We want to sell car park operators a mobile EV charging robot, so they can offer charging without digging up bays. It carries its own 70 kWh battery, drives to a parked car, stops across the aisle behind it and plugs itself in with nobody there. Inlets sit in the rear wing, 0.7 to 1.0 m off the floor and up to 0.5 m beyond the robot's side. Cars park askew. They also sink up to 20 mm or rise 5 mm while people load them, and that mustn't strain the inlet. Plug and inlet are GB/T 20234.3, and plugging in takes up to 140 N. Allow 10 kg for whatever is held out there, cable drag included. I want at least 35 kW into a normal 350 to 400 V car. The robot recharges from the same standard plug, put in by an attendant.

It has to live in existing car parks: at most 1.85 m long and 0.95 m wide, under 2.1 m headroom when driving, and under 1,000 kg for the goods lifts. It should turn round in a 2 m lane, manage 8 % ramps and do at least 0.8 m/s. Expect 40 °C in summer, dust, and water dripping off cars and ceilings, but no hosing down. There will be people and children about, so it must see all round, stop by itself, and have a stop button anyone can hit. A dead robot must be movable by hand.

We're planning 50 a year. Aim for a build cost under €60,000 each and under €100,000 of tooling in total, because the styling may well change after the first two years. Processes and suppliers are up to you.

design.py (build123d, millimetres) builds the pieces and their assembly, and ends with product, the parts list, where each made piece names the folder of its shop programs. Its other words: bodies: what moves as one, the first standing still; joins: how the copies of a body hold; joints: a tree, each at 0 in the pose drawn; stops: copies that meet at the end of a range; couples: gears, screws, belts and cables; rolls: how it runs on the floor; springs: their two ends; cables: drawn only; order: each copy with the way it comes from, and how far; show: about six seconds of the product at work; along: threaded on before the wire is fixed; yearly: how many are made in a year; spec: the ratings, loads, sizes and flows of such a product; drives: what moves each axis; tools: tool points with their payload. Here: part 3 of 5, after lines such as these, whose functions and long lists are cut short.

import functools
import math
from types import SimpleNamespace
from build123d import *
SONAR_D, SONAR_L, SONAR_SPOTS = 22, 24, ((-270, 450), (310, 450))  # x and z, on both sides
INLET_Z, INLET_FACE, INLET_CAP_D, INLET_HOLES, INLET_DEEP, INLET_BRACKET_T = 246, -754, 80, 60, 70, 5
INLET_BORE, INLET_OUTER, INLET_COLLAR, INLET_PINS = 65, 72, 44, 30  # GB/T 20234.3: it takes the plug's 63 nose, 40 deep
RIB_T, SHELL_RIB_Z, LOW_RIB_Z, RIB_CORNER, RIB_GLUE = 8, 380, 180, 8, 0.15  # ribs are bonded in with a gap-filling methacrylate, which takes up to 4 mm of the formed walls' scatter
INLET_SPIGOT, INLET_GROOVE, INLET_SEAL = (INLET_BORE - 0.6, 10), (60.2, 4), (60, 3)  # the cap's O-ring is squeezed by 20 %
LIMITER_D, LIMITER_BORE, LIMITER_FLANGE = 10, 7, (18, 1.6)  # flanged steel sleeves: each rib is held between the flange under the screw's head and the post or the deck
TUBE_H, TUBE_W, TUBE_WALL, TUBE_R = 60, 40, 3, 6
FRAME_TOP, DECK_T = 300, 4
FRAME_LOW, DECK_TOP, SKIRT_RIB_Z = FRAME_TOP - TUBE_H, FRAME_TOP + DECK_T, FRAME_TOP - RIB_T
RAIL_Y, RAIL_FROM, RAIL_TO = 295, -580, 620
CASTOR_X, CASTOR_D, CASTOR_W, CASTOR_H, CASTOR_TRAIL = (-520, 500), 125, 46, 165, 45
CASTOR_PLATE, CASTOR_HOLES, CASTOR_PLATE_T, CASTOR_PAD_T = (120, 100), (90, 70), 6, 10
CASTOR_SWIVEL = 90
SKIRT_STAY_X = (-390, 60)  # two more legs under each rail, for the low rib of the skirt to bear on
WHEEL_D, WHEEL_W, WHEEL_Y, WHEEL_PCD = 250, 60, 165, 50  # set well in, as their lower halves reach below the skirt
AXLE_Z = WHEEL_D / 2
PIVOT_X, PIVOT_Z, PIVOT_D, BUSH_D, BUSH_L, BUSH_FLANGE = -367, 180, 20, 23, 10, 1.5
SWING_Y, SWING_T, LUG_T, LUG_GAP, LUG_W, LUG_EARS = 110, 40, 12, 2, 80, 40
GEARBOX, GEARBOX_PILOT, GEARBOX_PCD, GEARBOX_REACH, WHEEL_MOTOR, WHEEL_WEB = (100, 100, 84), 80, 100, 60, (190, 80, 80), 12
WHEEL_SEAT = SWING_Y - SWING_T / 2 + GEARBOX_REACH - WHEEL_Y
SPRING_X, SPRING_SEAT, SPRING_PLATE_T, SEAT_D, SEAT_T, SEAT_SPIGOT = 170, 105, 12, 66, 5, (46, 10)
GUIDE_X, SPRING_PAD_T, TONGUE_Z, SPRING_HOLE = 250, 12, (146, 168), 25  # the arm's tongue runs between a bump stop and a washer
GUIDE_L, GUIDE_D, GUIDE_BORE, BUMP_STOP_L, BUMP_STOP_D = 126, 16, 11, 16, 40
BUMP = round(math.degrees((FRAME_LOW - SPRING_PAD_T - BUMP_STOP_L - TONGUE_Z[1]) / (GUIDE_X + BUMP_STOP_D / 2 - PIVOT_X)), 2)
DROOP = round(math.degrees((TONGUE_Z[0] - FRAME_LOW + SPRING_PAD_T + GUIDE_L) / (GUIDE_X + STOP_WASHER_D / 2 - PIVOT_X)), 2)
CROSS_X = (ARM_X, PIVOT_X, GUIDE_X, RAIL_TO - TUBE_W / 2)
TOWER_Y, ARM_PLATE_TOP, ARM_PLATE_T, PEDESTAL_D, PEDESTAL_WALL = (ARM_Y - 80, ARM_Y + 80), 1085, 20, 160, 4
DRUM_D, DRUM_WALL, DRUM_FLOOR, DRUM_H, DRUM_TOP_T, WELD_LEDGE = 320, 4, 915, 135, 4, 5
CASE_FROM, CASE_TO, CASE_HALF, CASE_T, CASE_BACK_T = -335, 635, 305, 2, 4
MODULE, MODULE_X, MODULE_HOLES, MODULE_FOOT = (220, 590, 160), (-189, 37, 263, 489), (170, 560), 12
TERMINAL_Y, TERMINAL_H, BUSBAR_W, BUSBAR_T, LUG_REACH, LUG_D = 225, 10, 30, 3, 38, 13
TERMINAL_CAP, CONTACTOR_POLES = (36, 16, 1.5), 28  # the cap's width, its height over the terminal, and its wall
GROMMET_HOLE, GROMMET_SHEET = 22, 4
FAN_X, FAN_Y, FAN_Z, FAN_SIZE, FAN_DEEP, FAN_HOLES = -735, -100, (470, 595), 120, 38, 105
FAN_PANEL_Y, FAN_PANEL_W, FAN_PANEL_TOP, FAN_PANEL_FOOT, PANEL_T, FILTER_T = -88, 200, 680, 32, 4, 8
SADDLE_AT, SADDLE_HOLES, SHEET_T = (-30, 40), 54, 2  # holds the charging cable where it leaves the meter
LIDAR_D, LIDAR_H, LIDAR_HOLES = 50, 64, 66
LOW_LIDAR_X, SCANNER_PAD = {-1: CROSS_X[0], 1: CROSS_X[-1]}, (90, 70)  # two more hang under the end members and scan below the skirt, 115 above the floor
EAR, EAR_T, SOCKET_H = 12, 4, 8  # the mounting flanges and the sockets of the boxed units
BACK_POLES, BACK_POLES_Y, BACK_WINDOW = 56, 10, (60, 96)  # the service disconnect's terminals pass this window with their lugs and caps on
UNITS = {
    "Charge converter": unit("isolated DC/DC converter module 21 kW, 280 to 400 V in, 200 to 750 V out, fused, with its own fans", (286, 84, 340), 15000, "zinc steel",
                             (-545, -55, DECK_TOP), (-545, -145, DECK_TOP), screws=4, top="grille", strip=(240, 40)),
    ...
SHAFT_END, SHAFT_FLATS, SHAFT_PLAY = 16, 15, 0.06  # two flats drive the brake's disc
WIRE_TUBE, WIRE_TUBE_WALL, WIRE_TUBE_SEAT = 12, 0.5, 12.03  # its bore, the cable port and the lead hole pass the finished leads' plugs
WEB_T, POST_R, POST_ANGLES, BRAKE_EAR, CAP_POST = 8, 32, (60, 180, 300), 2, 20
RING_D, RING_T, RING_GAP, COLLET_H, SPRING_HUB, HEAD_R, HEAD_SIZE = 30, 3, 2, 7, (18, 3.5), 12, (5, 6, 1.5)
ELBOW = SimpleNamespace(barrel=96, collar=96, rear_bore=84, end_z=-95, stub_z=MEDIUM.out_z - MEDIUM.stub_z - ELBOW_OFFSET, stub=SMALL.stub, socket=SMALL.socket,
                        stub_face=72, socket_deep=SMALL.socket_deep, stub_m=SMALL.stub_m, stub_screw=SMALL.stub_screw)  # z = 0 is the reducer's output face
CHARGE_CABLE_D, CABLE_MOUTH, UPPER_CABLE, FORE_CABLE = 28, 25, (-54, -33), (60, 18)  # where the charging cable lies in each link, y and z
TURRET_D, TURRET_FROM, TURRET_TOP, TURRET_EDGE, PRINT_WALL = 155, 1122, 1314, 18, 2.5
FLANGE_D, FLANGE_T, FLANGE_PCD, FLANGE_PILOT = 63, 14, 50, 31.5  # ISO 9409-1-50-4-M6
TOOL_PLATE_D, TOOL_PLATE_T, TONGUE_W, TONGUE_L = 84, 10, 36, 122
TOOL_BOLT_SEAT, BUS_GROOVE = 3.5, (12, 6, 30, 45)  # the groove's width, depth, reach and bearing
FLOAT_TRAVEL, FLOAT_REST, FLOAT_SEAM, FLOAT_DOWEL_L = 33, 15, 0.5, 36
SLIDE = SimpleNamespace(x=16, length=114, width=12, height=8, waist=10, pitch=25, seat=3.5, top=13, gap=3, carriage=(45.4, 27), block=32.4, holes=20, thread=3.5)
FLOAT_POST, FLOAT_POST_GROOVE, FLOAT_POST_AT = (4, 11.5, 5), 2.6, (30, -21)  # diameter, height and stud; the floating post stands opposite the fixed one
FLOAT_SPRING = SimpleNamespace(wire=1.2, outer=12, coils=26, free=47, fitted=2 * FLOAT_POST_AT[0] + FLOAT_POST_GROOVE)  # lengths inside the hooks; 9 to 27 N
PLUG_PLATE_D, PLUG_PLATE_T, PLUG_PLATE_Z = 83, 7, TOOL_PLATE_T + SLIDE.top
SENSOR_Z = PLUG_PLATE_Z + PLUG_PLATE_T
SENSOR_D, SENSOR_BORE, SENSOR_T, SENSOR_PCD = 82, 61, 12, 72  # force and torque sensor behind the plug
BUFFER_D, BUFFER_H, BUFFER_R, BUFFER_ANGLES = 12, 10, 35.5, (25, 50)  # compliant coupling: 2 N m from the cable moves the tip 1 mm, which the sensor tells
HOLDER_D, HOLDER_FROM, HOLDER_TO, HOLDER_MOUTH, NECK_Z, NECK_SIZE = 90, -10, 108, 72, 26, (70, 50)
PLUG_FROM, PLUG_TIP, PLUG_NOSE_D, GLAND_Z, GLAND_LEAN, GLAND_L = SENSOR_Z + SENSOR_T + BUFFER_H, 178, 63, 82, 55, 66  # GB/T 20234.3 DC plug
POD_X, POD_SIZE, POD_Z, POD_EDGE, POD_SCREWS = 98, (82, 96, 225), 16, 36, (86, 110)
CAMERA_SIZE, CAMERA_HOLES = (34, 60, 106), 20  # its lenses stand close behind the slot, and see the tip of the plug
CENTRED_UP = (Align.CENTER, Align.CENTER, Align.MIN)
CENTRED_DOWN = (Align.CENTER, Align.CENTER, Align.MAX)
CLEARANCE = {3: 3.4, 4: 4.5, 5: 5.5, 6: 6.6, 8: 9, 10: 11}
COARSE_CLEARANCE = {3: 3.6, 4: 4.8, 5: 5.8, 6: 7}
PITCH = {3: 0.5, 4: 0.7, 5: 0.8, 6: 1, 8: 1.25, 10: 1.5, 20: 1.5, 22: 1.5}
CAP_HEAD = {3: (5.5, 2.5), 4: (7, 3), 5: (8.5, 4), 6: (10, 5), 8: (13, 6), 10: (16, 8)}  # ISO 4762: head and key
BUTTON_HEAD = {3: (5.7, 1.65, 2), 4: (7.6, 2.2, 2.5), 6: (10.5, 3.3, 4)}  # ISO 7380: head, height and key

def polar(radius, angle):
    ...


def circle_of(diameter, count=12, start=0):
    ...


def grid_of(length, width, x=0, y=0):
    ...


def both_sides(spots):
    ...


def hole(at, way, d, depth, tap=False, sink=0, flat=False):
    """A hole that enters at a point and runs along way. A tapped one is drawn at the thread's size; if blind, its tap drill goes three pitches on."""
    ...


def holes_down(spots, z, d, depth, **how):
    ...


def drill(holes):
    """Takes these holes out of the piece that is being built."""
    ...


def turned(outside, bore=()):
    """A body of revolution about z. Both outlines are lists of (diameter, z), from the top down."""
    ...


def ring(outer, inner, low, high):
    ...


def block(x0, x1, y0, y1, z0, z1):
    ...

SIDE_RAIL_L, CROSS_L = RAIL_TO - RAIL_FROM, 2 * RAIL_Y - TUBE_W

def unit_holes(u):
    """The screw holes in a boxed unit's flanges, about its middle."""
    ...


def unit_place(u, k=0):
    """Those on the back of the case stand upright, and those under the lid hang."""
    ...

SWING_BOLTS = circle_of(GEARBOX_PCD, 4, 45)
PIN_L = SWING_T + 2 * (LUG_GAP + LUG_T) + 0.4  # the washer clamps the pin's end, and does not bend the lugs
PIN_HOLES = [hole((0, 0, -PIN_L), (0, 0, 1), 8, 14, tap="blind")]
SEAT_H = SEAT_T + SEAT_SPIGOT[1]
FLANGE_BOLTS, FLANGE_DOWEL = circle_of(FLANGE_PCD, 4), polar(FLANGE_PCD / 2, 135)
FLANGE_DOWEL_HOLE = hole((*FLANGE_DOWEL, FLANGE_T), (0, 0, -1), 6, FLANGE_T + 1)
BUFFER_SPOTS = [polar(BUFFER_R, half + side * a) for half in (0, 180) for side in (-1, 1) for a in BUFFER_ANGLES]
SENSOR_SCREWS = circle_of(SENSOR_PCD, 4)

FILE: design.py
CAMERA_SCREWS = [(POD_X + a * CAMERA_HOLES / 2, 0) for a in (-1, 1)]
HOLDER_SCREW_ANGLES = (70, 110)
TOOL_PILOT = hole((0, 0, TOOL_PLATE_T), (0, 0, -1), FLANGE_PILOT + 0.02, TOOL_PLATE_T + 0.5)
TOOL_DOWEL_HOLE = hole((*FLANGE_DOWEL, TOOL_PLATE_T), (0, 0, -1), 6.02, TOOL_PLATE_T + 0.5)
SLIDE_HOLES = [(SLIDE.x + k * SLIDE.pitch, 0) for k in range(-2, 3)]
SLIDE_SCREWS = [at for at in SLIDE_HOLES if abs(at[0]) > FLANGE_PCD / 2]  # the other two lie over the pilot's bore
TOOL_BOLT_SINKS = holes_down(FLANGE_BOLTS, TOOL_PLATE_T, CAP_HEAD[6][0] + 1, TOOL_PLATE_T - TOOL_BOLT_SEAT, flat=True)
TOOL_PLATE_HOLES = [*holes_down(FLANGE_BOLTS, TOOL_PLATE_T, CLEARANCE[6], TOOL_PLATE_T + 0.5), *holes_down(CAMERA_SCREWS, TOOL_PLATE_T, CLEARANCE[4], TOOL_PLATE_T + 0.5),
                    *holes_down([*SLIDE_SCREWS, FLOAT_POST_AT], TOOL_PLATE_T, 3, TOOL_PLATE_T + 1, tap=True)]
TOOL_RIM_HOLES = [hole((*polar(TOOL_PLATE_D / 2, side * a), TOOL_PLATE_T / 2), (*polar(-1, side * a), 0), 3, 7, tap="blind") for side in (-1, 1) for a in HOLDER_SCREW_ANGLES]
TONGUE_HOLES = [hole((x, side * TONGUE_W / 2, TOOL_PLATE_T / 2), (0, -side, 0), 3, 7, tap="blind") for side in (-1, 1) for x in POD_SCREWS]


def make_tool_plate():
    """Carries the rail on which the plug floats; its tongue reaches down to the camera, whose leads leave the bore by a groove beside the rail."""
    with BuildPart() as plate:
        with BuildSketch() as outline:
            Circle(TOOL_PLATE_D / 2)
            Rectangle(TONGUE_L, TONGUE_W, align=(Align.MIN, Align.CENTER))
            fillet(outline.vertices().filter_by_position(Axis.X, 1, TONGUE_L + 1), 7)
        extrude(amount=TOOL_PLATE_T)
        drill([TOOL_PILOT, TOOL_DOWEL_HOLE, *TOOL_BOLT_SINKS, *TOOL_PLATE_HOLES, *TOOL_RIM_HOLES, *TONGUE_HOLES])
        width, depth, reach, bearing = BUS_GROOVE
        with BuildSketch(Plane.XY.offset(TOOL_PLATE_T)), Locations(polar(reach / 2, bearing)):
            SlotOverall(reach + width, width, rotation=bearing)
        extrude(amount=-depth, mode=Mode.SUBTRACT)
    return plate.part


CARRIAGE_SCREWS = grid_of(SLIDE.holes, SLIDE.holes, FLOAT_REST)
PLUG_PLATE_HOLES = [*holes_down(CARRIAGE_SCREWS, PLUG_PLATE_T, CLEARANCE[3], PLUG_PLATE_T + 0.5), *holes_down([(-FLOAT_POST_AT[0], FLOAT_POST_AT[1])], PLUG_PLATE_T, 3, PLUG_PLATE_T + 1, tap=True)]
PLUG_PLATE_SINKS = [hole((x, y, 0), (0, 0, 1), CLEARANCE[4], PLUG_PLATE_T + 1, sink=2.24 * 4) for x, y in SENSOR_SCREWS]

PLUG_RIM_HOLES = [hole((*polar(PLUG_PLATE_D / 2, side * HOLDER_SCREW_ANGLES[1]), PLUG_PLATE_T / 2), (*polar(-1, side * HOLDER_SCREW_ANGLES[1]), 0), 3, 7, tap="blind") for side in (-1, 1)]


def make_plug_plate():
    """Rides on the carriage and carries the force sensor; the flange's dowel runs in its slot, whose ends are the stops."""
    with BuildPart() as plate:
        with BuildSketch():
            Circle(PLUG_PLATE_D / 2)
            with Locations((FLANGE_DOWEL[0] + FLOAT_TRAVEL / 2, FLANGE_DOWEL[1])):
                SlotOverall(FLOAT_TRAVEL + FLANGE_DOWEL_HOLE.d, CLEARANCE[6], mode=Mode.SUBTRACT)
        extrude(amount=PLUG_PLATE_T)
        drill([*PLUG_PLATE_HOLES, *PLUG_PLATE_SINKS, *PLUG_RIM_HOLES])
    return plate.part


def make_float_spring():
    with BuildPart() as spring:
        add(ring(FLOAT_SPRING.outer, FLOAT_SPRING.outer - 2 * FLOAT_SPRING.wire, 0, FLOAT_SPRING.fitted))
    return spring.part


PILOT_RING_OUTLINE = [(FLANGE_PILOT - 1, 4), (FLANGE_PILOT - 0.02, 3.5), (FLANGE_PILOT - 0.02, -5.5), (FLANGE_PILOT - 1, -6)], [(24, 4), (22, 3), (22, -5), (24, -6)]


def make_pilot_ring():
    with BuildPart() as pilot:
        add(turned(*PILOT_RING_OUTLINE))
    return pilot.part


GLAND = Plane((0, 0, GLAND_Z + 18), x_dir=(1, 0, 0), z_dir=(0, *polar(1, GLAND_LEAN - 90)))
POD_TOP = POD_X - POD_SIZE[0] / 2


def pod_body(wall=0):
    with BuildPart() as pod:
        with Locations((POD_X, 0, POD_Z)):
            Box(*(size - 2 * wall for size in POD_SIZE))
        fillet(pod.edges(), POD_EDGE - wall)
    return pod.part


def neck(wall, reach):
    with BuildPart() as stem:
        with BuildSketch(Plane((0, 0, NECK_Z), x_dir=(0, 0, 1), z_dir=(1, 0, 0))):
            RectangleRounded(NECK_SIZE[0] - 2 * wall, NECK_SIZE[1] - 2 * wall, 12 - wall)
        extrude(amount=reach)
    return stem.part


HOLDER_WALL = (HOLDER_D - TOOL_PLATE_D) / 2


def holder_can(turn):
    """The whole holder with its neck, its mouth and the way in for the charging cable."""
    with BuildPart() as holder:
        for wall, mode in ((0, Mode.ADD), (HOLDER_WALL, Mode.SUBTRACT)):
            with BuildPart(mode=mode) as can:
                with Locations((0, 0, HOLDER_FROM - wall)):
                    Cylinder(HOLDER_D / 2 - wall, HOLDER_TO - HOLDER_FROM, rotation=(0, 0, turn), align=CENTRED_UP)
                fillet(can.faces().sort_by(Axis.Z)[-1].edges(), 9 - wall)
                add(neck(wall * 0.8, POD_TOP + 8 + wall))
        drill([hole((0, 0, HOLDER_TO), (0, 0, -1), HOLDER_MOUTH, 8)])
        with BuildSketch(Plane((0, 20, GLAND_Z - 12), x_dir=(0, 0, 1), z_dir=(0, 1, 0))):
            SlotOverall(58, 42)
        extrude(amount=40, mode=Mode.SUBTRACT)
    return holder.part


def hood_room(grown):
    """The holder's upper half ahead of the tool plate, which rises with the plug."""
    return block(-HOLDER_D, grown - FLOAT_SEAM / 2, -HOLDER_D, HOLDER_D, TOOL_PLATE_T + FLOAT_SEAM - grown, PLUG_TIP)


def holder_half(side):
    with BuildPart() as holder:
        add(holder_can(-90 * side))
        add([pod_body(-0.3), hood_room(FLOAT_SEAM)], mode=Mode.SUBTRACT)
        drill([hole(h.at - h.way * HOLDER_WALL, h.way, CLEARANCE[3], 5) for h in TOOL_RIM_HOLES])
        split(bisect_by=Plane((0, side * 0.15, 0), z_dir=(0, side, 0)))
    return holder.part


HOOD_GRIP = (HOLDER_D - PLUG_PLATE_D) / 2


def make_plug_hood():
    """Its rib lies on the rim of the plug plate."""
    with BuildPart() as hood:
        add([holder_can(0), ring(HOLDER_D - HOLDER_WALL, PLUG_PLATE_D, PLUG_PLATE_Z, SENSOR_Z)])
        add(hood_room(0), mode=Mode.INTERSECT)
        drill([hole(h.at + (0, 0, PLUG_PLATE_Z) - h.way * HOOD_GRIP, h.way, CLEARANCE[3], 5) for h in PLUG_RIM_HOLES])
    return hood.part


def make_plug_holder_left():
    return holder_half(-1)


def make_plug_holder_right():
    return holder_half(1)


def pod_half(side):
    wide, end = POD_SIZE[1] / 2, POD_Z + POD_SIZE[2] / 2
    with BuildPart() as pod:
        add(pod_body() - pod_body(PRINT_WALL))
        add([pod_body(1) & Solid.make_cylinder(4.8, wide, Plane((x, side * TONGUE_W / 2, TOOL_PLATE_T / 2), z_dir=(0, side, 0))) for x in POD_SCREWS])
        drill([h for x in POD_SCREWS for h in (hole((x, side * wide, TOOL_PLATE_T / 2), (0, -side, 0), 6.6, wide - TONGUE_W / 2 - 4),
                                               hole((x, side * wide, TOOL_PLATE_T / 2), (0, -side, 0), CLEARANCE[3], wide))])
        add(neck(5, POD_TOP + 12), mode=Mode.SUBTRACT)
        with BuildSketch(Plane((POD_X, 0, end), x_dir=(0, 1, 0))):  # the camera looks out here
            SlotOverall(58, 28)
        extrude(amount=-25, mode=Mode.SUBTRACT)
        with BuildSketch(Plane((POD_X - 8, side * 20, POD_Z - POD_SIZE[2] / 2 + 38), x_dir=(0, 0, 1), z_dir=(0, side, 0))):  # vent
            SlotOverall(44, 5)
        extrude(amount=wide, mode=Mode.SUBTRACT)
        split(bisect_by=Plane((0, side * 0.15, 0), z_dir=(0, side, 0)))
    return pod.part


def make_camera_pod_left():
    return pod_half(-1)


def make_camera_pod_right():
    return pod_half(1)


# ================================================================ standard parts
def key_socket(key, top, depth):
    with BuildSketch(Plane.XY.offset(top)) as hexagon:
        RegularPolygon(key / 2, 6, major_radius=False)
    extrude(hexagon.sketch, amount=-depth, mode=Mode.SUBTRACT)


def shank(d, length, neck=0):
    return [(d, -neck), (d, 0.1 * d - length), (0.8 * d, -length)]


def make_cap_screw(d, length):
    head, key = CAP_HEAD[d]
    with BuildPart() as screw:
        add(turned([(head - 0.16 * d, d), (head, 0.9 * d), (head, 0), *shank(d, length)]))
        key_socket(key, d, 0.55 * d)
    return screw.part


def make_button_screw(d, length):
    head, height, key = BUTTON_HEAD[d]
    with BuildPart() as screw:
        Cylinder(head / 2, height, align=CENTRED_UP)
        fillet(screw.faces().sort_by(Axis.Z)[-1].edges(), 0.85 * height)
        add(turned(shank(d, length)))
        key_socket(key, height, 0.6 * height)
    return screw.part


def make_countersunk_screw(d, length):
    with BuildPart() as screw:
        add(turned([(2.24 * d, 0), *shank(d, length, 0.62 * d)]))
        key_socket(BUTTON_HEAD[d][2], 0, 0.4 * d)
    return screw.part


def make_tapping_screw(length):
    with BuildPart() as screw:
        Cylinder(3.3, 2.9, align=CENTRED_UP)
        fillet(screw.faces().sort_by(Axis.Z)[-1].edges(), 1.3)
        add(turned([(3.5, 0), (3.5, 2.8 - length), (0.7, -length)]))
        with Locations((0, 0, 2.9)):
            for turn in (0, 90):
                Box(3.6, 0.8, 3, rotation=(0, 0, turn), mode=Mode.SUBTRACT)
    return screw.part


def make_ring(outer, inner, thickness):
    """A washer, a bearing's ring or an encoder's ring."""
    with BuildPart() as washer:
        add(ring(outer, inner, 0, thickness))
    return washer.part


def make_compression_limiter():
    """z = 0 is the face of the rib under its flange."""
    (flange, thick) = LIMITER_FLANGE
    with BuildPart() as sleeve:
        add(turned([(flange, thick), (flange, 0), (LIMITER_D, 0), (LIMITER_D, -RIB_T)], [(LIMITER_BORE, thick), (LIMITER_BORE, -RIB_T)]))
    return sleeve.part


def make_motor_encoder_ring():
    """On a slit spring hub that grips the shaft's end; it pulls off for a change of the brake."""
    (hub, high), bore = SPRING_HUB, SHAFT_END - SHAFT_PLAY - 0.04
    with BuildPart() as magnet:
        add(turned([(hub, RING_T + high), (hub, RING_T), (RING_D, RING_T), (RING_D, 0)], [(bore, RING_T + high), (bore, 0)]))
        with BuildSketch(), GridLocations(0, SHAFT_FLATS + 1, 1, 2):  # keys on the flats
            Rectangle(6, 1)
        extrude(amount=RING_T)
        with Locations((0, 0, RING_T)):
            for turn in (45, 135):
                Box(RING_D, 1, high, rotation=(0, 0, turn), align=CENTRED_UP, mode=Mode.SUBTRACT)
    return magnet.part


def make_output_encoder_ring():
    """On a collet hub, whose nut draws it shut on the wire tube; it comes off for a change of the board."""
    with BuildPart() as magnet:
        add(turned([(RING_D, 0), (RING_D, -RING_T), (16, -RING_T), (16, -RING_T - COLLET_H)]))
        hexagon(19, -RING_T - COLLET_H, COLLET_H - 2)
        Hole(WIRE_TUBE / 2)
    return magnet.part


def make_grommet():
    with BuildPart() as grommet:
        d, bore, sheet = GROMMET_HOLE, GROMMET_HOLE - 4, GROMMET_SHEET
        add(turned([(d + 5, sheet + 2), (d + 5, sheet), (d, sheet), (d, 0), (d + 1.4, 0), (d - 1, -3)], [(bore, sheet + 2), (bore, -3)]))
    return grommet.part


def hexagon(across, z, height):
    with BuildSketch(Plane.XY.offset(z)) as outline:
        RegularPolygon(across / 2, 6, major_radius=False)
    extrude(outline.sketch, amount=height)


GLAND_STUD, GLAND_NUT_T = 14, 6


def make_cable_gland():
    with BuildPart() as gland:
        add(turned([(19, 27), (25, 22), (25, 0), *shank(20, GLAND_STUD)]))
        hexagon(25, 1, 5.5)
        hexagon(25, 11, 9)
        Hole(6.9)
    return gland.part


def make_gland_nut():
    with BuildPart() as nut:
        hexagon(26, 0, GLAND_NUT_T)
        Hole(10)
    return nut.part


def make_cable_saddle():
    bore = CHARGE_CABLE_D + 0.2
    with BuildPart() as saddle:
        with BuildSketch(Plane.XZ):
            Rectangle(SADDLE_HOLES + 14, SHEET_T, align=(Align.CENTER, Align.MIN))
            for wall, mode in ((3, Mode.ADD), (0, Mode.SUBTRACT)):
                Rectangle(bore + 2 * wall, bore / 2, align=(Align.CENTER, Align.MIN), mode=mode)
                with Locations((0, bore / 2)):
                    Circle(bore / 2 + wall, mode=mode)
            Rectangle(bore, bore, align=(Align.CENTER, Align.MAX), mode=Mode.SUBTRACT)
        extrude(amount=10, both=True)
        with GridLocations(SADDLE_HOLES, 0, 2, 1):
            Hole(CLEARANCE[4] / 2)
    return saddle.part


def make_o_ring():
    with BuildPart() as seal:
        Torus(sum(INLET_SEAL) / 2, INLET_SEAL[1] / 2)
    return seal.part


def make_elbow_plug():
    d = ELBOW.rear_bore
    with BuildPart() as plug:
        add(turned([(d + 6, 2), (d + 6, 0), (d + 1.2, 0), (d + 1.2, -8), (d - 1, -10)], [(0, 2), (0, 0), (d - 5, 0), (d - 5, -10)]))
    return plug.part


def make_dowel():
    with BuildPart() as pin:
        Cylinder(3, FLOAT_DOWEL_L, align=CENTRED_UP)
        chamfer(pin.edges().filter_by(GeomType.CIRCLE), 0.6)
    return pin.part


STANDOFFS = {3: (5.5, 8), 6: (10, 10)}  # by thread: across the flats, and the length of the stud and of the tapped hole


def make_standoff(d, length):
    across, thread = STANDOFFS[d]
    with BuildPart() as standoff:
        with BuildSketch():
            RegularPolygon(across / 2, 6, major_radius=False, rotation=30)
        extrude(amount=length)
        add(turned(shank(d, thread)))
        drill(holes_down([(0, 0)], length, d, thread))
    return standoff.part


def make_pivot_bush():
    with BuildPart() as bush:
        add(turned([(30, BUSH_FLANGE), (30, 0), (BUSH_D, 0), (BUSH_D, 0.6 - BUSH_L), (BUSH_D - 0.4, -BUSH_L)], [(PIVOT_D, BUSH_FLANGE), (PIVOT_D, -BUSH_L)]))
    return bush.part


def make_cable_lug():
    with BuildPart() as lug:
        with BuildSketch():
            with Locations((9, 0)):
                SlotOverall(36, 18)
            Circle(4.2, mode=Mode.SUBTRACT)
        extrude(amount=BUSBAR_T)
        add(Solid.make_cylinder(LUG_D / 2, LUG_REACH - 16, Plane((16, 0, LUG_D / 2), z_dir=(1, 0, 0))))
    return lug.part


def make_terminal_cap():
    """A boot over a terminal, which grips the screw's head; the busbar or the lug leaves it along x."""
    width, height, wall = TERMINAL_CAP
    with BuildPart() as cap:
        for less, mode in ((0, Mode.ADD), (wall, Mode.SUBTRACT)):
            with BuildSketch(Plane.XY.offset(-TERMINAL_H)):
                RectangleRounded(width - 2 * less, width - 2 * less, 6 - less)
            extrude(amount=TERMINAL_H + height - less, mode=mode)
        add(block(0, width, -BUSBAR_W / 2 - 0.5, BUSBAR_W / 2 + 0.5, -TERMINAL_H, LUG_D + 0.5), mode=Mode.SUBTRACT)
        add(ring(CAP_HEAD[8][0] + 2 * wall, CAP_HEAD[8][0] - 0.4, height / 2, height))
    return cap.part


# ================================================================ bought units of the joints
def make_reducer_housing(j):
    top = j.out_z - 1
    with BuildPart() as case:
        add(turned([(j.body - 1.6, top), (j.body, top - 0.8), (j.body, j.flange_t), (j.flange, j.flange_t), (j.flange, 0), (j.body, 0), (j.body, 0.8 - j.depth), (j.body - 1.6, -j.depth)],
                   [(j.out_d + 0.9, top), (j.out_d + 0.9, 2), (j.shaft + 0.9, 2), (j.shaft + 0.9, -j.depth)]))
        drill(holes_down(circle_of(j.pcd, start=15), j.flange_t, COARSE_CLEARANCE[j.m], j.flange_t))
    return case.part


def output_threads(j):
    return holes_down(circle_of(j.out_pcd, start=15), j.out_z, j.m, 1.5 * j.m)


def make_reducer_output(j):
    with BuildPart() as disc:
        add(turned([(j.out_d - 1, j.out_z), (j.out_d, j.out_z - 0.5), (j.out_d, 2.3)], [(j.shaft + 5, j.out_z), (j.shaft + 5, j.out_z - 1), (j.shaft + 0.9, j.out_z - 1), (j.shaft + 0.9, 2.3)]))
        drill(output_threads(j))
    return disc.part


def input_threads(j):
    return [hole((x, y, j.input_z), (0, 0, 1), j.in_m, 4.5) for x, y in circle_of(j.in_pcd, 6)]


def make_reducer_input(j):
    with BuildPart() as shaft:
        add(turned([(j.shaft - 1, j.out_z + 1), (j.shaft, j.out_z + 0.5), (j.shaft, -j.depth - 0.4), (j.in_d, -j.depth - 0.4), (j.in_d, j.input_z)], [(j.bore, j.out_z + 1), (j.bore, j.input_z)]))
        drill(input_threads(j))
    return shaft.part


def make_stator(j):
    with BuildPart() as stack:
        add(ring(j.motor, j.gap_d, 0, j.stack))
        with PolarLocations(j.gap_d / 2, 24):
            Box(2.4, 1.2, j.stack, align=CENTRED_UP, mode=Mode.SUBTRACT)
    return stack.part


def make_windings(j):
    with BuildPart() as coils:
        add([ring(j.motor - 2 * j.rim, j.gap_d + 2.6, z, z + j.end_turns) for z in (-j.end_turns, j.stack)])
        ends = coils.edges().filter_by(GeomType.CIRCLE).group_by(Axis.Z)
        chamfer(ends[0] + ends[-1], 0.3 * j.end_turns)
    return coils.part


def make_rotor(j):
    with BuildPart() as rotor:
        add(ring(j.gap_d - 1.2, j.rotor_bore, -2, j.stack + 2))
        with Locations((0, 0, j.stack / 2)), PolarLocations(j.gap_d / 2 - 0.6, 28):
            Box(4, 0.5, j.stack + 4, mode=Mode.SUBTRACT)
    return rotor.part


def make_brake(j):
    """Magnet body, armature and end plate, with three ears; it hangs below z = 0."""
    _, d, height, _ = j.brake
    with BuildPart() as brake:
        add(turned([(d, 0), (d, -height)], [(24.6, 0), (24.6, 5.2 - height), (d - 9, 5.2 - height), (d - 9, 1.8 - height), (24.6, 1.8 - height), (24.6, -height)]))
        with BuildSketch():
            with PolarLocations(POST_R - 6, 3, POST_ANGLES[0]):
                SlotOverall(20, 8)
            with PolarLocations(POST_R, 3, POST_ANGLES[0]):
                Circle(1.6, mode=Mode.SUBTRACT)
        extrude(amount=-BRAKE_EAR)
    return brake.part


def make_brake_disc(j):
    _, d, height, _ = j.brake
    with BuildPart() as disc:
        add(turned([(24, -2), (24, 5 - height), (d - 10, 5 - height), (d - 10, 2 - height), (24, 2 - height), (24, -height)], [(SHAFT_END, -2), (SHAFT_END, -height)]))
        with BuildSketch(Plane.XY.offset(-2)), GridLocations(0, SHAFT_FLATS + 2, 1, 2):
            Rectangle(8, 2)
        extrude(amount=2 - height)
    return disc.part


def make_read_head():
    with BuildPart() as head:
        Box(*HEAD_SIZE, align=CENTRED_UP)
    return head.part


# ================================================================ bought units of the base
CASTOR_RACE, CASTOR_RACE_H, FORK_T, FORK_GAP, CASTOR_AXLE = 78, 14, 5, 52, 12
CASTOR_HUB = Pos(-CASTOR_TRAIL, 0, CASTOR_D / 2 - CASTOR_H) * Rot(90, 0, 0)
CROWN = -CASTOR_PLATE_T - CASTOR_RACE_H


def make_castor_plate():
    with BuildPart() as plate:
        with BuildSketch():
            RectangleRounded(*CASTOR_PLATE, 12)
            with GridLocations(*CASTOR_HOLES, 2, 2):
                Circle(CLEARANCE[10] / 2, mode=Mode.SUBTRACT)
        extrude(amount=-CASTOR_PLATE_T)
        add(turned([(60, -CASTOR_PLATE_T), (72, -12.8), (16, -12.8), (16, CROWN - FORK_T - 0.2), (26, CROWN - FORK_T - 0.2), (20, CROWN - FORK_T - 4)]))  # upper race and king pin
    return plate.part


def make_castor_fork():
    with BuildPart() as fork:
        with BuildSketch(Plane.YZ):
            with Locations((0, CROWN - CASTOR_H)):
                RectangleRounded(FORK_GAP + 2 * FORK_T, 2 * CASTOR_H, 2 * FORK_T)
                RectangleRounded(FORK_GAP, 2 * (CASTOR_H - FORK_T), FORK_T, mode=Mode.SUBTRACT)
        extrude(amount=CASTOR_D, both=True)
        axle_x, _, axle_z = CASTOR_HUB.position
        add(turned([(CASTOR_RACE + 2, CROWN), (2 * CASTOR_RACE, axle_z), (2 * CASTOR_RACE, -CASTOR_H)]), mode=Mode.INTERSECT)
        with BuildSketch(Plane.XZ) as cheek:
            Polygon((-CASTOR_RACE / 2 - 6, CROWN), (axle_x - 20, axle_z - 16), (axle_x + 10, axle_z - 16), (CASTOR_RACE / 2, CROWN - 16), (CASTOR_RACE / 2, CROWN), align=None)
            fillet(cheek.vertices().group_by(Axis.Y)[0], 13)
        extrude(amount=FORK_GAP, both=True, mode=Mode.INTERSECT)
        add(turned([(72, -13), (CASTOR_RACE, CROWN)]))  # lower race
        Cylinder(8.1, 2 * (FORK_T - CROWN) + 2, mode=Mode.SUBTRACT)
        with Locations(CASTOR_HUB):
            Cylinder(CASTOR_AXLE / 2, FORK_GAP + 2 * FORK_T)
        for side in (-1, 1):  # the axle's head and nut
            with BuildSketch(Plane((axle_x, side * (FORK_GAP / 2 + FORK_T), axle_z), x_dir=(1, 0, 0), z_dir=(0, side, 0))):
                RegularPolygon(9, 6, major_radius=False)
            extrude(amount=7.5)
    return fork.part


def make_castor_wheel():
    with BuildPart() as wheel:
        Cylinder(CASTOR_D / 2, CASTOR_W)
        fillet(wheel.edges().filter_by(GeomType.CIRCLE), 7)
        with Locations((0, 0, CASTOR_W / 2), (0, 0, -CASTOR_W / 2)):
            Cylinder(0.36 * CASTOR_D, 20, mode=Mode.SUBTRACT)
        Cylinder(17, FORK_GAP - 0.4)
        Hole(CASTOR_AXLE / 2 + 0.1)
    return wheel.part


GEARBOX_THREADS = holes_down(SWING_BOLTS, 0, 8, 14)
WHEEL_THREADS = holes_down(circle_of(WHEEL_PCD, 6), GEARBOX_REACH, 8, 14)
WHEEL_MOTOR_PLUG = (-GEARBOX[0] / 2 - WHEEL_MOTOR[0], 0, -GEARBOX[2] / 2)


def make_wheel_motor():
    """Servo motor with brake and encoder, on a right-angle gearbox whose nose carries the wheel's bearings."""
    with BuildPart() as motor:
        Box(*GEARBOX, align=CENTRED_DOWN)
        with Locations((-GEARBOX[0] / 2, 0, -GEARBOX[2] / 2)):
            Box(*WHEEL_MOTOR, align=(Align.MAX, Align.CENTER, Align.CENTER))
        chamfer(motor.edges().filter_by(Axis.X).filter_by(lambda edge: edge.length > GEARBOX[0]), 9)
        add(turned([(GEARBOX_PILOT - 2, SWING_T + 4), (GEARBOX_PILOT - 0.04, SWING_T + 3), (GEARBOX_PILOT - 0.04, 0)], [(50.2, SWING_T + 4), (50.2, 0)]))
        drill(GEARBOX_THREADS)
    return motor.part


def make_wheel_motor_flange():
    with BuildPart() as flange:
        add(turned([(24, GEARBOX_REACH + 6), (24.97, GEARBOX_REACH + 5.5), (24.97, GEARBOX_REACH), (70, GEARBOX_REACH), (70, SWING_T + 4.2), (50, SWING_T + 4.2), (50, 0.2)]))
        drill(WHEEL_THREADS)
    return flange.part


def make_drive_wheel():
    with BuildPart() as wheel:
        Cylinder(WHEEL_D / 2, WHEEL_W)
        fillet(wheel.edges().filter_by(GeomType.CIRCLE), 6)
        add([turned([(190, WHEEL_W / 2), (180, WHEEL_SEAT + WHEEL_WEB)]), turned([(180, WHEEL_SEAT), (190, -WHEEL_W / 2)])], mode=Mode.SUBTRACT)
        Hole(12.5)
        with PolarLocations(WHEEL_PCD / 2, 6):
            Hole(CLEARANCE[8] / 2)
    return wheel.part


TERMINAL_TOP = MODULE[2] + TERMINAL_H
TERMINAL_THREADS = holes_down([(0, -TERMINAL_Y), (0, TERMINAL_Y)], TERMINAL_TOP, 8, 12)


def make_battery_module():
    """Eight prismatic cells between end plates with feet; the plus terminal is at +y."""
    length, width, height = MODULE
    with BuildPart() as cells:
        Box(length, width - 64, height, align=CENTRED_UP)
        chamfer(cells.faces().sort_by(Axis.Z)[-1].edges(), 3)
        with Locations((length / 2, 0, height / 2), (-length / 2, 0, height / 2)), GridLocations(0, 62, 1, 7):
            Box(3, 2, height - 30, mode=Mode.SUBTRACT)
        Box(length, width, MODULE_FOOT, align=CENTRED_UP)
        with Locations((0, -TERMINAL_Y, height), (0, TERMINAL_Y, height)):
            Cylinder(12, TERMINAL_H, align=CENTRED_UP)
        with Locations((0, 0, height)):  # the board that watches its cells
            Box(90, 120, 8, align=CENTRED_UP)
        drill([*TERMINAL_THREADS, *holes_down(grid_of(*MODULE_HOLES), MODULE_FOOT, 7.5, MODULE_FOOT)])
    return cells.part


def unit_poles(u):
    """The seats of the lugs on a contactor's top or under the service disconnect; each lug points along its x."""
    if u.top == "lugs":
        return [Pos(end * CONTACTOR_POLES / 2, 0, u.size[2] + SOCKET_H) * Rot(0, 0, 90 - 90 * end) for end in (-1, 1)]
    return [Pos(end * BACK_POLES / 2, BACK_POLES_Y, -TERMINAL_H) * Rot(180, 0, 90) for end in (-1, 1) if u.top == "handle"]


def pole_threads(u):
    return [hole(pole.position, -Plane(pole).z_dir, 8, 12) for pole in unit_poles(u)]


def make_unit(u):
    """A boxed unit with a flange at each end, and its socket or its two terminals on top."""
    length, width, height = u.size
    with BuildPart() as box:
        Box(*u.size, align=CENTRED_UP)
        fillet(box.edges().filter_by(Axis.Z), 3)
        Box(length + 2 * EAR, width, EAR_T, align=CENTRED_UP)
        if u.top == "fins":
            with Locations((0, 0, height)), GridLocations(0, 10, 1, width // 10 - 1):
                Box(length, 5, 16, mode=Mode.SUBTRACT)
        if u.top == "grille":
            with Locations((-length / 2, 0, height / 2), (length / 2, 0, height / 2)), GridLocations(0, 12, 1, 6):
                Box(6, 7, height - 60, mode=Mode.SUBTRACT)
        with Locations((0, 0, height)):
            if u.top == "lugs":  # the barrier between them
                Box(3, width, SOCKET_H + LUG_D + 1, align=CENTRED_UP)
            elif u.top == "handle":
                Box(length - 20, width - 20, 4 * SOCKET_H)
                Box(length - 40, width - 20, SOCKET_H, align=CENTRED_UP, mode=Mode.SUBTRACT)
            elif u.top != "closed":
                Box(*u.strip, 2 * SOCKET_H)
            if u.top == "key":
                with GridLocations(0, width - 40, 1, 2):
                    Cylinder(14, 3 * SOCKET_H)
        for pole in unit_poles(u):
            with Locations(pole):
                Cylinder(9, TERMINAL_H + 1, align=CENTRED_DOWN)
        drill(holes_down(unit_holes(u), EAR_T, CLEARANCE[4], EAR_T) + pole_threads(u))
    return box.part


FAN_BORE, FAN_HUB, FAN_FLANGE = 115.6, 54, 5


def make_fan_frame():
    with BuildPart() as frame:
        with BuildSketch(Plane.XY, Plane.XY.offset(FAN_DEEP - FAN_FLANGE)):
            RectangleRounded(FAN_SIZE, FAN_SIZE, 6)
        extrude(amount=FAN_FLANGE)
        Cylinder(FAN_SIZE / 2 - 0.2, FAN_DEEP, align=CENTRED_UP)
        Hole(FAN_BORE / 2)
        Cylinder(FAN_HUB / 2, 4.5, align=CENTRED_UP)
        for turn in (0, 90):
            Box(FAN_BORE + 2, 4.6, 4.5, rotation=(0, 0, turn), align=CENTRED_UP)
        with GridLocations(FAN_HOLES, FAN_HOLES, 2, 2):
            Cylinder(5, FAN_DEEP, align=CENTRED_UP)
            Hole(4.3 / 2)
    return frame.part


def make_fan_filter():
    """A foam pad behind a grille."""
    with BuildPart() as guard:
        with BuildSketch():
            RectangleRounded(FAN_SIZE, FAN_SIZE, 6)
            with GridLocations(FAN_HOLES, FAN_HOLES, 2, 2):
                Circle(CLEARANCE[4] / 2, mode=Mode.SUBTRACT)
            with BuildSketch(mode=Mode.SUBTRACT):
                Circle(FAN_BORE / 2 - 1)
                with GridLocations(0, 10, 1, 11):
                    Rectangle(FAN_SIZE, 1.6, mode=Mode.SUBTRACT)
        extrude(amount=FILTER_T)
    return guard.part


def make_fan_rotor():
    with BuildPart() as rotor:
        with Locations((0, 0, FAN_DEEP / 2 + 2)):
            with PolarLocations(FAN_SIZE / 3, 5):
                Box(40, 38, 1.5, rotation=(42, 0, 0))
            Cylinder(FAN_BORE / 2 - 1.5, FAN_DEEP, mode=Mode.INTERSECT)
            Cylinder(FAN_HUB / 2, FAN_DEEP - 5.4)
    return rotor.part


def make_lidar():
    with BuildPart() as lidar:
        with BuildSketch():
            RectangleRounded(LIDAR_D - 10, LIDAR_HOLES + 12, 6)
            with GridLocations(0, LIDAR_HOLES, 1, 2):
                Circle(CLEARANCE[4] / 2, mode=Mode.SUBTRACT)
        extrude(amount=EAR_T)
        add(turned([(LIDAR_D - 12, LIDAR_H), (LIDAR_D - 6, LIDAR_H - 3), (LIDAR_D - 10, 38), (LIDAR_D, 36), (LIDAR_D, 0)]))
    return lidar.part


def make_sonar(d):
    with BuildPart() as sonar:
        add(turned([(d - 1.2, 1), (d - 0.2, 0.5), (d - 0.2, -SONAR_L)]))
        add(ring(d - 4, d - 5, 0.6, 1), mode=Mode.SUBTRACT)
    return sonar.part


def make_stop_button_body():
    """For a 22 mm panel hole."""
    with BuildPart() as body:
        add(turned([(27, 11), (29.5, 10), (29.5, 0), (22, 0), (22, -13)], [(18.3, 11), (18.3, 5), (0, 5), (0, -13)]))
    return body.part


def make_stop_button_head():
    with BuildPart() as head:
        with Locations((0, 0, 20)):
            Cylinder(20, 19, align=CENTRED_UP)
        fillet(head.edges().group_by(Axis.Z)[-1], 9.5)
        add(turned([(18, 21), (18, 10)]))
    return head.part


def make_stop_button_contacts():
    with BuildPart() as contacts:
        with Locations((0, 0, -13)):
            Box(29.5, 29.5, 6, align=CENTRED_DOWN)
            with GridLocations(10, 0, 2, 1):
                Box(9.7, 38, 34, align=CENTRED_DOWN)
    return contacts.part


# GB/T 20234.3 DC contacts: two for power, earth, and six for signals and the auxiliary supply
CONTACTS = [(0, -17, 20), (0, 17, 20), (20, 0, 12), (-21, 0, 6), (-18, -12, 6), (-18, 12, 6), (-11, 0, 6), (19, -14, 6), (19, 14, 6)]


def make_recharge_inlet():
    with BuildPart() as inlet:
        with BuildSketch():
            RectangleRounded(INLET_HOLES + 16, INLET_HOLES + 16, 8)
            with GridLocations(INLET_HOLES, INLET_HOLES, 2, 2):
                Circle(CLEARANCE[5] / 2, mode=Mode.SUBTRACT)
        extrude(amount=EAR_T)
        add([ring(INLET_OUTER, INLET_BORE, EAR_T, INLET_COLLAR), turned([(56, 0), (56, -INLET_DEEP)])])
        add([Solid.make_cylinder(0.3 * d, INLET_PINS, Plane((x, y, EAR_T))) for x, y, d in CONTACTS])
    return inlet.part


# ================================================================ bought units of the tool
BUFFER_STUD, BUFFER_THREAD = 6, holes_down([(0, 0)], BUFFER_H, 3, 5)
SENSOR_THREADS = [*(hole((x, y, 0), (0, 0, 1), 4, 8) for x, y in SENSOR_SCREWS), *holes_down(BUFFER_SPOTS, SENSOR_T, 3, 8)]


CARRIAGE_THREADS = holes_down(grid_of(SLIDE.holes, SLIDE.holes), SLIDE.top, 3, SLIDE.thread)


def slide_bar(length, play):
    """The rail's section with its two ball tracks, along x."""
    w, waist, h = SLIDE.width / 2 + play, SLIDE.waist / 2 + play, SLIDE.height
    with BuildPart() as bar:
        with BuildSketch(Plane.YZ):
            Polygon((0, 0), (w, 0), (w, 0.45 * h), (waist, 0.58 * h), (waist, 0.68 * h), (w, 0.8 * h), (w, h + play), (0, h + play), align=None)
            mirror(about=Plane.YZ)
        extrude(amount=length / 2, both=True)
    return bar.part


def make_float_rail():
    with BuildPart() as rail:
        add(slide_bar(SLIDE.length, 0))
        with Locations(*((x - SLIDE.x, y, SLIDE.height) for x, y in SLIDE_HOLES)):
            CounterBoreHole(1.75, 3, SLIDE.height - SLIDE.seat)
    return rail.part


def make_float_carriage():
    length, width = SLIDE.carriage
    with BuildPart() as carriage:
        with Locations((0, 0, SLIDE.gap)):
            Box(SLIDE.block, width, SLIDE.top - SLIDE.gap, align=CENTRED_UP)
            Box(length, width - 1, SLIDE.top - SLIDE.gap - 0.5, align=CENTRED_UP)  # its end caps
        add(slide_bar(length, 0.15), mode=Mode.SUBTRACT)
        drill(CARRIAGE_THREADS)
    return carriage.part


def make_spring_post():
    """The spring's hook lies in its groove; the head has a socket for a key."""
    d, height, stud = FLOAT_POST
    groove = SLIDE.top / 2
    with BuildPart() as post:
        add(turned([(d, height), (d, groove + 1), (FLOAT_POST_GROOVE, groove + 0.5), (FLOAT_POST_GROOVE, groove - 0.5), (d, groove - 1), (d, 0), *shank(3, stud)]))
        key_socket(2, height, 2)
    return post.part


def make_force_sensor():
    with BuildPart() as sensor:
        add(ring(SENSOR_D, SENSOR_BORE, 0, SENSOR_T))
        drill(SENSOR_THREADS)
    return sensor.part


def make_rubber_buffer():
    with BuildPart() as buffer:
        add(turned([(BUFFER_D, BUFFER_H), (BUFFER_D, 0), *shank(3, BUFFER_STUD)]))
        drill(BUFFER_THREAD)
    return buffer.part


def make_charging_plug():
    with BuildPart() as plug:
        add(turned([(PLUG_NOSE_D - 4, PLUG_TIP), (PLUG_NOSE_D, PLUG_TIP - 2), (PLUG_NOSE_D, PLUG_FROM + EAR_T), (80, PLUG_FROM + EAR_T), (80, PLUG_FROM)]))
        add(GLAND.location * turned([(32, GLAND_L), (38, GLAND_L - 4), (38, 0)]))
        with Locations((-PLUG_NOSE_D / 2, 0, HOLDER_TO + 6)):  # the latch, which the plug's own solenoid lifts
            Box(12, 12, 34, align=CENTRED_UP)
        drill([*(hole((x, y, PLUG_TIP), (0, 0, -1), d, 30) for x, y, d in CONTACTS), *holes_down(BUFFER_SPOTS, PLUG_FROM + EAR_T, CLEARANCE[3], EAR_T)])
    return plug.part


CAMERA_THREADS = [hole((x - POD_X, y, 0), (0, 0, 1), 4, 8) for x, y in CAMERA_SCREWS]


def make_camera():
    with BuildPart() as camera:
        Box(*CAMERA_SIZE, align=CENTRED_UP)
        fillet(camera.edges().filter_by(Axis.Z), 6)
        with Locations((0, 0, CAMERA_SIZE[2])), GridLocations(0, 17, 1, 3):  # two lenses, and the lamp between them
            Cylinder(7, 8, align=CENTRED_UP)
        drill(CAMERA_THREADS)
    return camera.part


# ================================================================ where each copy goes, and in what order
PIECES, PLACES, BODIES = {}, {}, {"frame": []}
JOINS, JOINTS, COUPLES, DRIVES, STOPS, SPRINGS, ORDER = [], [], [], [], [], [], []
WORLD, UP, DOWN = Location(), (0, 0, 1), (0, 0, -1)
STEEL, BAR_ALLOY, CAST_ALLOY, COVER_PLASTIC = "mild steel S235", "aluminium 6061-T6", "aluminium A356", "ABS V0"  # the foundry treats the castings to T6
WHITE, BLACK, FRAME_PAINT = "#f2f2f2 paint", "#151515 plastic", "black paint"


def frame_at(origin, z=UP, x=None):
    return Plane(origin, x_dir=x, z_dir=z).location


def point(place, spot=(0, 0, 0)):
    return [round(c, 3) for c in (place * Pos(Vector(spot))).position]

def direction(place, way=UP):
    return [round(c, 6) for c in (place * Pos(Vector(way))).position - place.position]


def made(name, material, finish):
    PIECES[name] = {"folder": name.lower().replace(" ", "_"), "material": material, "finish": finish}
    return name


def bought(name, sold, finish=None, material=None, grams=None, threads=(), studs=()):
    listed = [{"male": male, "d": h.d, "pitch": PITCH[h.d], "from": list(h.at), "to": list(h.at + h.way * h.depth)} for male, some in ((False, threads), (True, studs)) for h in some]
    PIECES[name] = {key: value for key, value in dict(bought=sold, finish=finish, material=material, grams=grams, threads=listed).items() if value}
    return name


def put(name, body, *places):
    """Gives a body more copies of a piece, and returns their names."""
    known = PLACES.setdefault(name, [])
    names = [f"{name}-{len(known) + k + 1}" for k in range(len(places))]
    known.extend(places)
    BODIES.setdefault(body, []).extend(names)
    return names


def fit(steps, names, way, travel):
    steps.append({"put": names, "from": list(way), "travel": travel})
    return names


def join(names, others, how):
    JOINS.extend([a, b, how] for a in names for b in others)
    return names


def group(name):
    """Starts something that is built aside; returns its steps and the name that puts it in."""
    ORDER.append({"group": name, "steps": []})
    return ORDER[-1]["steps"], ["@" + name]


def fasten(steps, kind, d, length, body, place, holes, grip=0, reach=2, lock="thread lock"):
    """A screw in each of these holes of the piece at this place, with its head so far before the hole's mouth. Those on covers, fans and inlet are locked by a nylon patch."""
    standard = {"Cap": "ISO4762", "Button": "ISO7380", "Countersunk": "ISO10642"}[kind]
    name = bought(f"{kind} screw M{d}x{length}" + f", {lock}" * bool(lock), f"{standard} M{d}x{length}")
    by_way = {}
    for h in holes:
        seat = place * frame_at(h.at - h.way * grip, -h.way)
        by_way.setdefault(tuple(direction(seat)), []).extend(put(name, body, seat))
    return [name for way, names in by_way.items() for name in fit(steps, names, way, length + reach)]


def holes_up(spots, z):
    return [hole((x, y, z), UP, 0, 0) for x, y in spots]


def hinge(name, on, moves, place, axis=UP, **more):
    JOINTS.append({"name": name, "type": "hinge", "on": on, "moves": moves, "at": point(place), "axis": direction(place, axis), **more})


def weld_chassis():
    def steel(name, *places):
        return put(made(name, STEEL, FRAME_PAINT), "frame", *places)
    middle = FRAME_TOP - TUBE_H / 2
    rails = fit(ORDER, steel("Side rail", *(frame_at((RAIL_FROM, side * RAIL_Y, middle), (1, 0, 0), (0, 0, -side)) for side in (-1, 1))), UP, 100)
    members = fit(ORDER, steel("Cross member", *(frame_at((x, -CROSS_L / 2, middle), (0, 1, 0), UP) for x in CROSS_X)), UP, 100)
    join(members, rails, "weld")
    for x, y in both_sides([(x, RAIL_Y) for x in CASTOR_X]):
        leg = join(fit(ORDER, steel("Castor leg", Pos(x, y, CASTOR_H + CASTOR_PAD_T)), DOWN, 30), [rails[y > 0]], "weld")
        join(fit(ORDER, steel("Castor pad", Pos(x, y, CASTOR_H)), DOWN, 30), leg, "weld")
    for side, rail in zip((-1, 1), rails):
        join(fit(ORDER, steel("Castor leg", *(Pos(x, side * RAIL_Y, CASTOR_H + CASTOR_PAD_T) for x in SKIRT_STAY_X)), DOWN, 30), [rail], "weld")
    for x, member in zip(LOW_LIDAR_X.values(), (members[0], members[-1])):
        leg = join(fit(ORDER, steel("Castor leg", Pos(x, 0, CASTOR_H + CASTOR_PAD_T) * Rot(0, 0, 90)), DOWN, 30), [member], "weld")
        join(fit(ORDER, steel("Scanner pad", Pos(x, 0, CASTOR_H)), DOWN, 30), leg, "weld")
    lugs = [frame_at((PIVOT_X, side * SWING_Y + a * (SWING_T / 2 + LUG_GAP + LUG_T / 2) + LUG_T / 2, PIVOT_Z), (0, -1, 0), (1, 0, 0)) for side in (-1, 1) for a in (-1, 1)]
    join(fit(ORDER, steel("Pivot lug", *lugs), DOWN, 60), members[1:2], "weld")
    join(fit(ORDER, steel("Spring pad", *(Pos(GUIDE_X, side * SWING_Y, FRAME_LOW - SPRING_PAD_T) for side in (-1, 1))), DOWN, 30), members[2:3], "weld")
    deck = join(fit(ORDER, steel("Deck", Pos(0, 0, FRAME_TOP)), UP, 30), rails + members, "weld")
    join(fit(ORDER, steel("Spring plate", *(Pos(SPRING_X, side * SWING_Y, FRAME_TOP - SPRING_PLATE_T) for side in (-1, 1))), (-1, 0, -1), 30), deck + members[2:3], "weld")
    join(fit(ORDER, steel("Inlet bracket", INLET), DOWN, 30), deck, "weld")
    legs = join(fit(ORDER, steel("Tower leg", *(Pos(x, y, DECK_TOP) * Rot(0, 0, 90) for x in CROSS_X[:2] for y in TOWER_Y)), UP, 30), deck, "weld")
    floor = join(fit(ORDER, steel("Drum floor", DRUM_BASE), UP, 30), legs, "weld")
    pedestal = join(fit(ORDER, put(made("Pedestal", STEEL, WHITE), "frame", DRUM), UP, 30), floor, "weld")
    join(fit(ORDER, put(made("Arm plate", STEEL, WHITE), "frame", ARM_PLATE), UP, 30), pedestal, "weld")  # a butt seam, dressed flush
    wall = join(fit(ORDER, steel("Drum wall", DRUM), UP, 180), floor, "weld")
    top = join(fit(ORDER, steel("Drum top", DRUM * Pos(0, 0, DRUM_H)), UP, 60), wall, "weld")
    join(fit(ORDER, put(made("Well ring", STEEL, WHITE), "frame", WELL), UP, 60), top, "weld")
    sides = join(fit(ORDER, steel("Case side", *(frame_at((0, y, 0), (0, -1, 0), (1, 0, 0)) for y in (-CASE_HALF, CASE_HALF + CASE_T))), UP, 30), deck, "weld")
    for name, x in (("Case end", CASE_FROM - CASE_T), ("Case back", CASE_TO)):
        join(fit(ORDER, steel(name, frame_at((x, 0, 0), (1, 0, 0), (0, 1, 0))), UP, 800), deck + sides, "weld")


CASTORS = {f"{end} {hand} castor": Pos(x, side * RAIL_Y, CASTOR_H) for end, x in zip(("front", "rear"), CASTOR_X) for hand, side in (("left", -1), ("right", 1))}
HANDS = {"left": -1, "right": 1}
ROLLING = []


def gearbox_place(side):
    return frame_at((0, side * (SWING_Y - SWING_T / 2), AXLE_Z), (0, side, 0), (1, 0, 0))


def fit_castors():
    sold = "heavy swivel castor, top plate 120 x 100, 125 x 46 polyurethane, 400 kg"
    for name, place in CASTORS.items():
        fork = place * Rot(0, 0, CASTOR_SWIVEL)
        parts = [*put(bought("Castor plate", sold, "blackened steel", "steel", 750), "frame", place), *put(bought("Castor fork", sold, "blackened steel", "steel", 950), name, fork),
                 *put(bought("Castor wheel", sold, "black rubber", "polyurethane on cast iron", 1300), name + " wheel", fork * CASTOR_HUB)]
        fit(ORDER, parts, DOWN, 30)
        fasten(ORDER, "Cap", 10, 16, "frame", place, holes_up(grid_of(*CASTOR_HOLES), 0), CASTOR_PLATE_T)
        hinge(name, "frame", name, place)
        hinge(name + " wheel", name, name + " wheel", fork * CASTOR_HUB)


def fit_drive(hand, side):
    swing, wheel, gearbox = f"{hand} swing arm", f"{hand} wheel", gearbox_place(side)
    sold = "right-angle geared servo motor 48 V 750 W, 30 to 1, with spring brake, encoder and wheel bearings"
    steps, drive = group(f"{hand} drive")
    arm = fit(steps, put(made("Swing arm", STEEL, "zinc steel"), swing, frame_at((0, side * SWING_Y + SWING_T / 2, AXLE_Z), (0, -1, 0), (1, 0, 0))), UP, 10)
    for a in (-1, 1):
        bush = put(bought("Pivot bush", "flanged composite bush 20 x 23 x 11.5, flange 30", "tin-plated steel", "steel with sintered bronze and PTFE lining", 12), swing,
                   frame_at((PIVOT_X, side * SWING_Y + a * SWING_T / 2, PIVOT_Z), (0, a, 0)))
        join(fit(steps, bush, (0, a, 0), 15), arm, "press")
    motor = [*put(bought("Wheel motor", sold, "black paint", "steel and aluminium", 9500, GEARBOX_THREADS), swing, gearbox),
             *put(bought("Wheel motor flange", sold, "bright steel", "alloy steel", 1200, WHEEL_THREADS), wheel, gearbox)]
    fit(steps, motor, (0, -side, 0), 80)
    fasten(steps, "Cap", 8, 50, swing, gearbox, GEARBOX_THREADS, SWING_T)
    tyre = put(bought("Drive wheel", "drive wheel 250 x 60, polyurethane on cast iron, 6 holes on 50, 1000 kg", "black rubber", "polyurethane on cast iron", 9000), wheel,
               gearbox * Pos(0, 0, GEARBOX_REACH - WHEEL_SEAT))
    fit(steps, tyre, (0, side, 0), 40)
    fasten(steps, "Cap", 8, 25, wheel, gearbox, WHEEL_THREADS, WHEEL_WEB)
    low, high = Pos(SPRING_X, side * SWING_Y, SPRING_SEAT), frame_at((SPRING_X, side * SWING_Y, FRAME_TOP - SPRING_PLATE_T), DOWN)
    for where, body, seat in ((steps, swing, low), (ORDER, "frame", high)):
        fit(where, put(made("Spring seat", STEEL, "zinc steel"), body, seat), direction(seat), 20)
        fasten(where, "Cap", 10, 25, body, seat, holes_down([(0, 0)], SEAT_H, 0, 0))
    pad = Pos(GUIDE_X, side * SWING_Y, FRAME_LOW - SPRING_PAD_T)
    guide = fit(ORDER, put(made("Spring guide", STEEL, "zinc steel"), "frame", pad), DOWN, 20)
    buffer = put(bought("Bump stop", f"polyurethane spring {BUMP_STOP_D} x {GUIDE_D} x {BUMP_STOP_L}, 90 Shore A", "yellow rubber", "rubber", 18), "frame", pad * Pos(0, 0, -BUMP_STOP_L))
    join(fit(ORDER, buffer, DOWN, 160), guide, "press")
    spring = fit(ORDER, put(made("Wheel spring", "spring steel", "red paint"), "frame", low * Pos(0, 0, SEAT_T)), DOWN, 40)
    fit(ORDER, drive, DOWN, 240)
    pin = frame_at((PIVOT_X, side * (SWING_Y - SWING_T / 2 - LUG_GAP - LUG_T), PIVOT_Z), (0, -side, 0))
    fit(ORDER, put(made("Pivot pin", "steel C45", "nickel"), "frame", pin), (0, -side, 0), 80)
    fit(ORDER, put(bought("Pivot washer", "large washer M8, 30 x 2, zinc steel", "zinc steel", "steel", 10), "frame", pin * Pos(0, 0, -PIN_L - 2)), (0, side, 0), 10)
    fasten(ORDER, "Cap", 8, 12, "frame", pin, PIN_HOLES, 2)
    washer = put(bought("Stop washer", "extra large washer ISO7094 M10, 34 x 3, zinc steel", "zinc steel", "steel", 19), "frame", pad * Pos(0, 0, -GUIDE_L - 3))
    fit(ORDER, washer, DOWN, 10)
    fasten(ORDER, "Cap", 10, 140, "frame", pad, holes_up([(0, 0)], -GUIDE_L), 3)
    hinge(swing, "frame", swing, Pos(PIVOT_X, side * SWING_Y, PIVOT_Z), (0, 1, 0), range=[-BUMP, DROOP])
    hinge(wheel, swing, wheel, gearbox, (0, 0, side))
    STOPS.extend([{"joint": swing, "at": -BUMP, "between": arm + buffer}, {"joint": swing, "at": DROOP, "between": arm + washer}])
    SPRINGS.append({"copy": spring[0], "from": ["frame", point(high, (0, 0, SEAT_T))], "to": [swing, point(low, (0, 0, SEAT_T))]})
    DRIVES.append({"joint": wheel, "by": motor, "rated": 67, "peak": 120, "speed": 456, "brake": True})
    ROLLING.append([wheel, *tyre])


def fit_lugs(steps, seats):
    fit(steps, put(bought("Cable lug", "tubular cable lug 35 mm2, M8", "tin", "copper", 20), "frame", *seats), direction(seats[0]), 20)


def bolt_terminals(steps, seats, capped):
    """A washer and a screw on each lug or busbar, and a cap over each terminal that no contactor makes dead."""
    out, tops = direction(seats[0]), [seat * Pos(0, 0, BUSBAR_T) for seat in seats]
    washer = bought("Terminal washer", "conical spring washer DIN 6796 M8, 18 x 2", "zinc steel", "spring steel", 3)  # drawn as it is pressed flat
    fit(steps, put(washer, "frame", *tops), out, 10)
    screws = fasten(steps, "Cap", 8, 16, "frame", WORLD, [hole(top.position, direction(top, DOWN), 0, 0) for top in tops], 2, lock=None)
    if capped:
        caps = put(bought("Terminal cap", "insulating cap for an M8 battery terminal, 1000 V, silicone", "orange rubber", "silicone", 7), "frame", *seats)
        for cap, screw in zip(fit(steps, caps, out, 30), screws):
            join([cap], [screw], "press")


def fit_units(level, steps=ORDER):
    """Those on the deck, on or under the lid, or on the back of the case. The service disconnect gets its two leads on the bench, and goes in before the modules."""
    for name, u in UNITS.items():
        for place in (unit_place(u, k) for k, spot in enumerate(u.spots) if level in spot[::2]):
            behind = u.top == "handle"
            bench, whole = group(name.lower()) if behind else (steps, None)
            fit(bench, put(bought(name, u.sold, u.finish, u.material, u.grams, pole_threads(u)), "frame", place), direction(place), 40)
            poles = [place * pole for pole in unit_poles(u)]
            if poles:
                fit_lugs(bench, poles)
                bolt_terminals(bench, poles, capped=behind)
            if behind:
                fit(steps, whole, direction(place), 40)
            fasten(steps, "Cap", 4, 8, "frame", place, holes_down(unit_holes(u), EAR_T, 0, 0), reach=30)


def fit_glands(steps, *places):
    """Each with a nut behind its 4 mm sheet, but for the well's drain, which has a thread of its own."""
    sold = "cable gland M20 x 1.5, long thread, cable 7 to 13 mm, nylon, IP68"
    gland = bought("Cable gland", sold, "black plastic", "pa6", 14, studs=holes_down([(0, 0)], 0, 20, GLAND_STUD))
    nut = bought("Gland nut", sold, "black plastic", "pa6", 2, holes_down([(0, 0)], GLAND_NUT_T, 20, GLAND_NUT_T))
    fit(steps, put(gland, "frame", *places), direction(places[0]), 20)
    if DRAIN not in places:
        fit(steps, put(nut, "frame", *(place * Pos(0, 0, -DECK_T - GLAND_NUT_T) for place in places)), DOWN, 150)


def fit_grommets(sheet, way, *places):
    join(fit(ORDER, put(bought("Grommet", "push-in rubber grommet for a 22 hole in 4 mm sheet", "black rubber", "rubber", 2), "frame", *places), way, 20), sheet, "snap")


def fit_standoffs(steps, body, d, length, *places):
    across, thread = STANDOFFS[d]
    name = bought(f"Standoff M{d}x{length}", f"male-female hexagon standoff M{d} x {length} + {thread}, {across} across flats, brass", "brass", "brass", round(length * across ** 2 / 150),
                  holes_down([(0, 0)], length, d, thread), holes_down([(0, 0)], 0, d, thread))
    fit(steps, put(name, body, *places), direction(places[0]), 12)


def terminal(level, k, side):
    """Its x points the way that the busbar or the lug leaves it."""
    return Pos(MODULE_X[k], side * TERMINAL_Y, level + TERMINAL_TOP) * Rot(0, 0, 0 if side == (-1) ** k else 180)
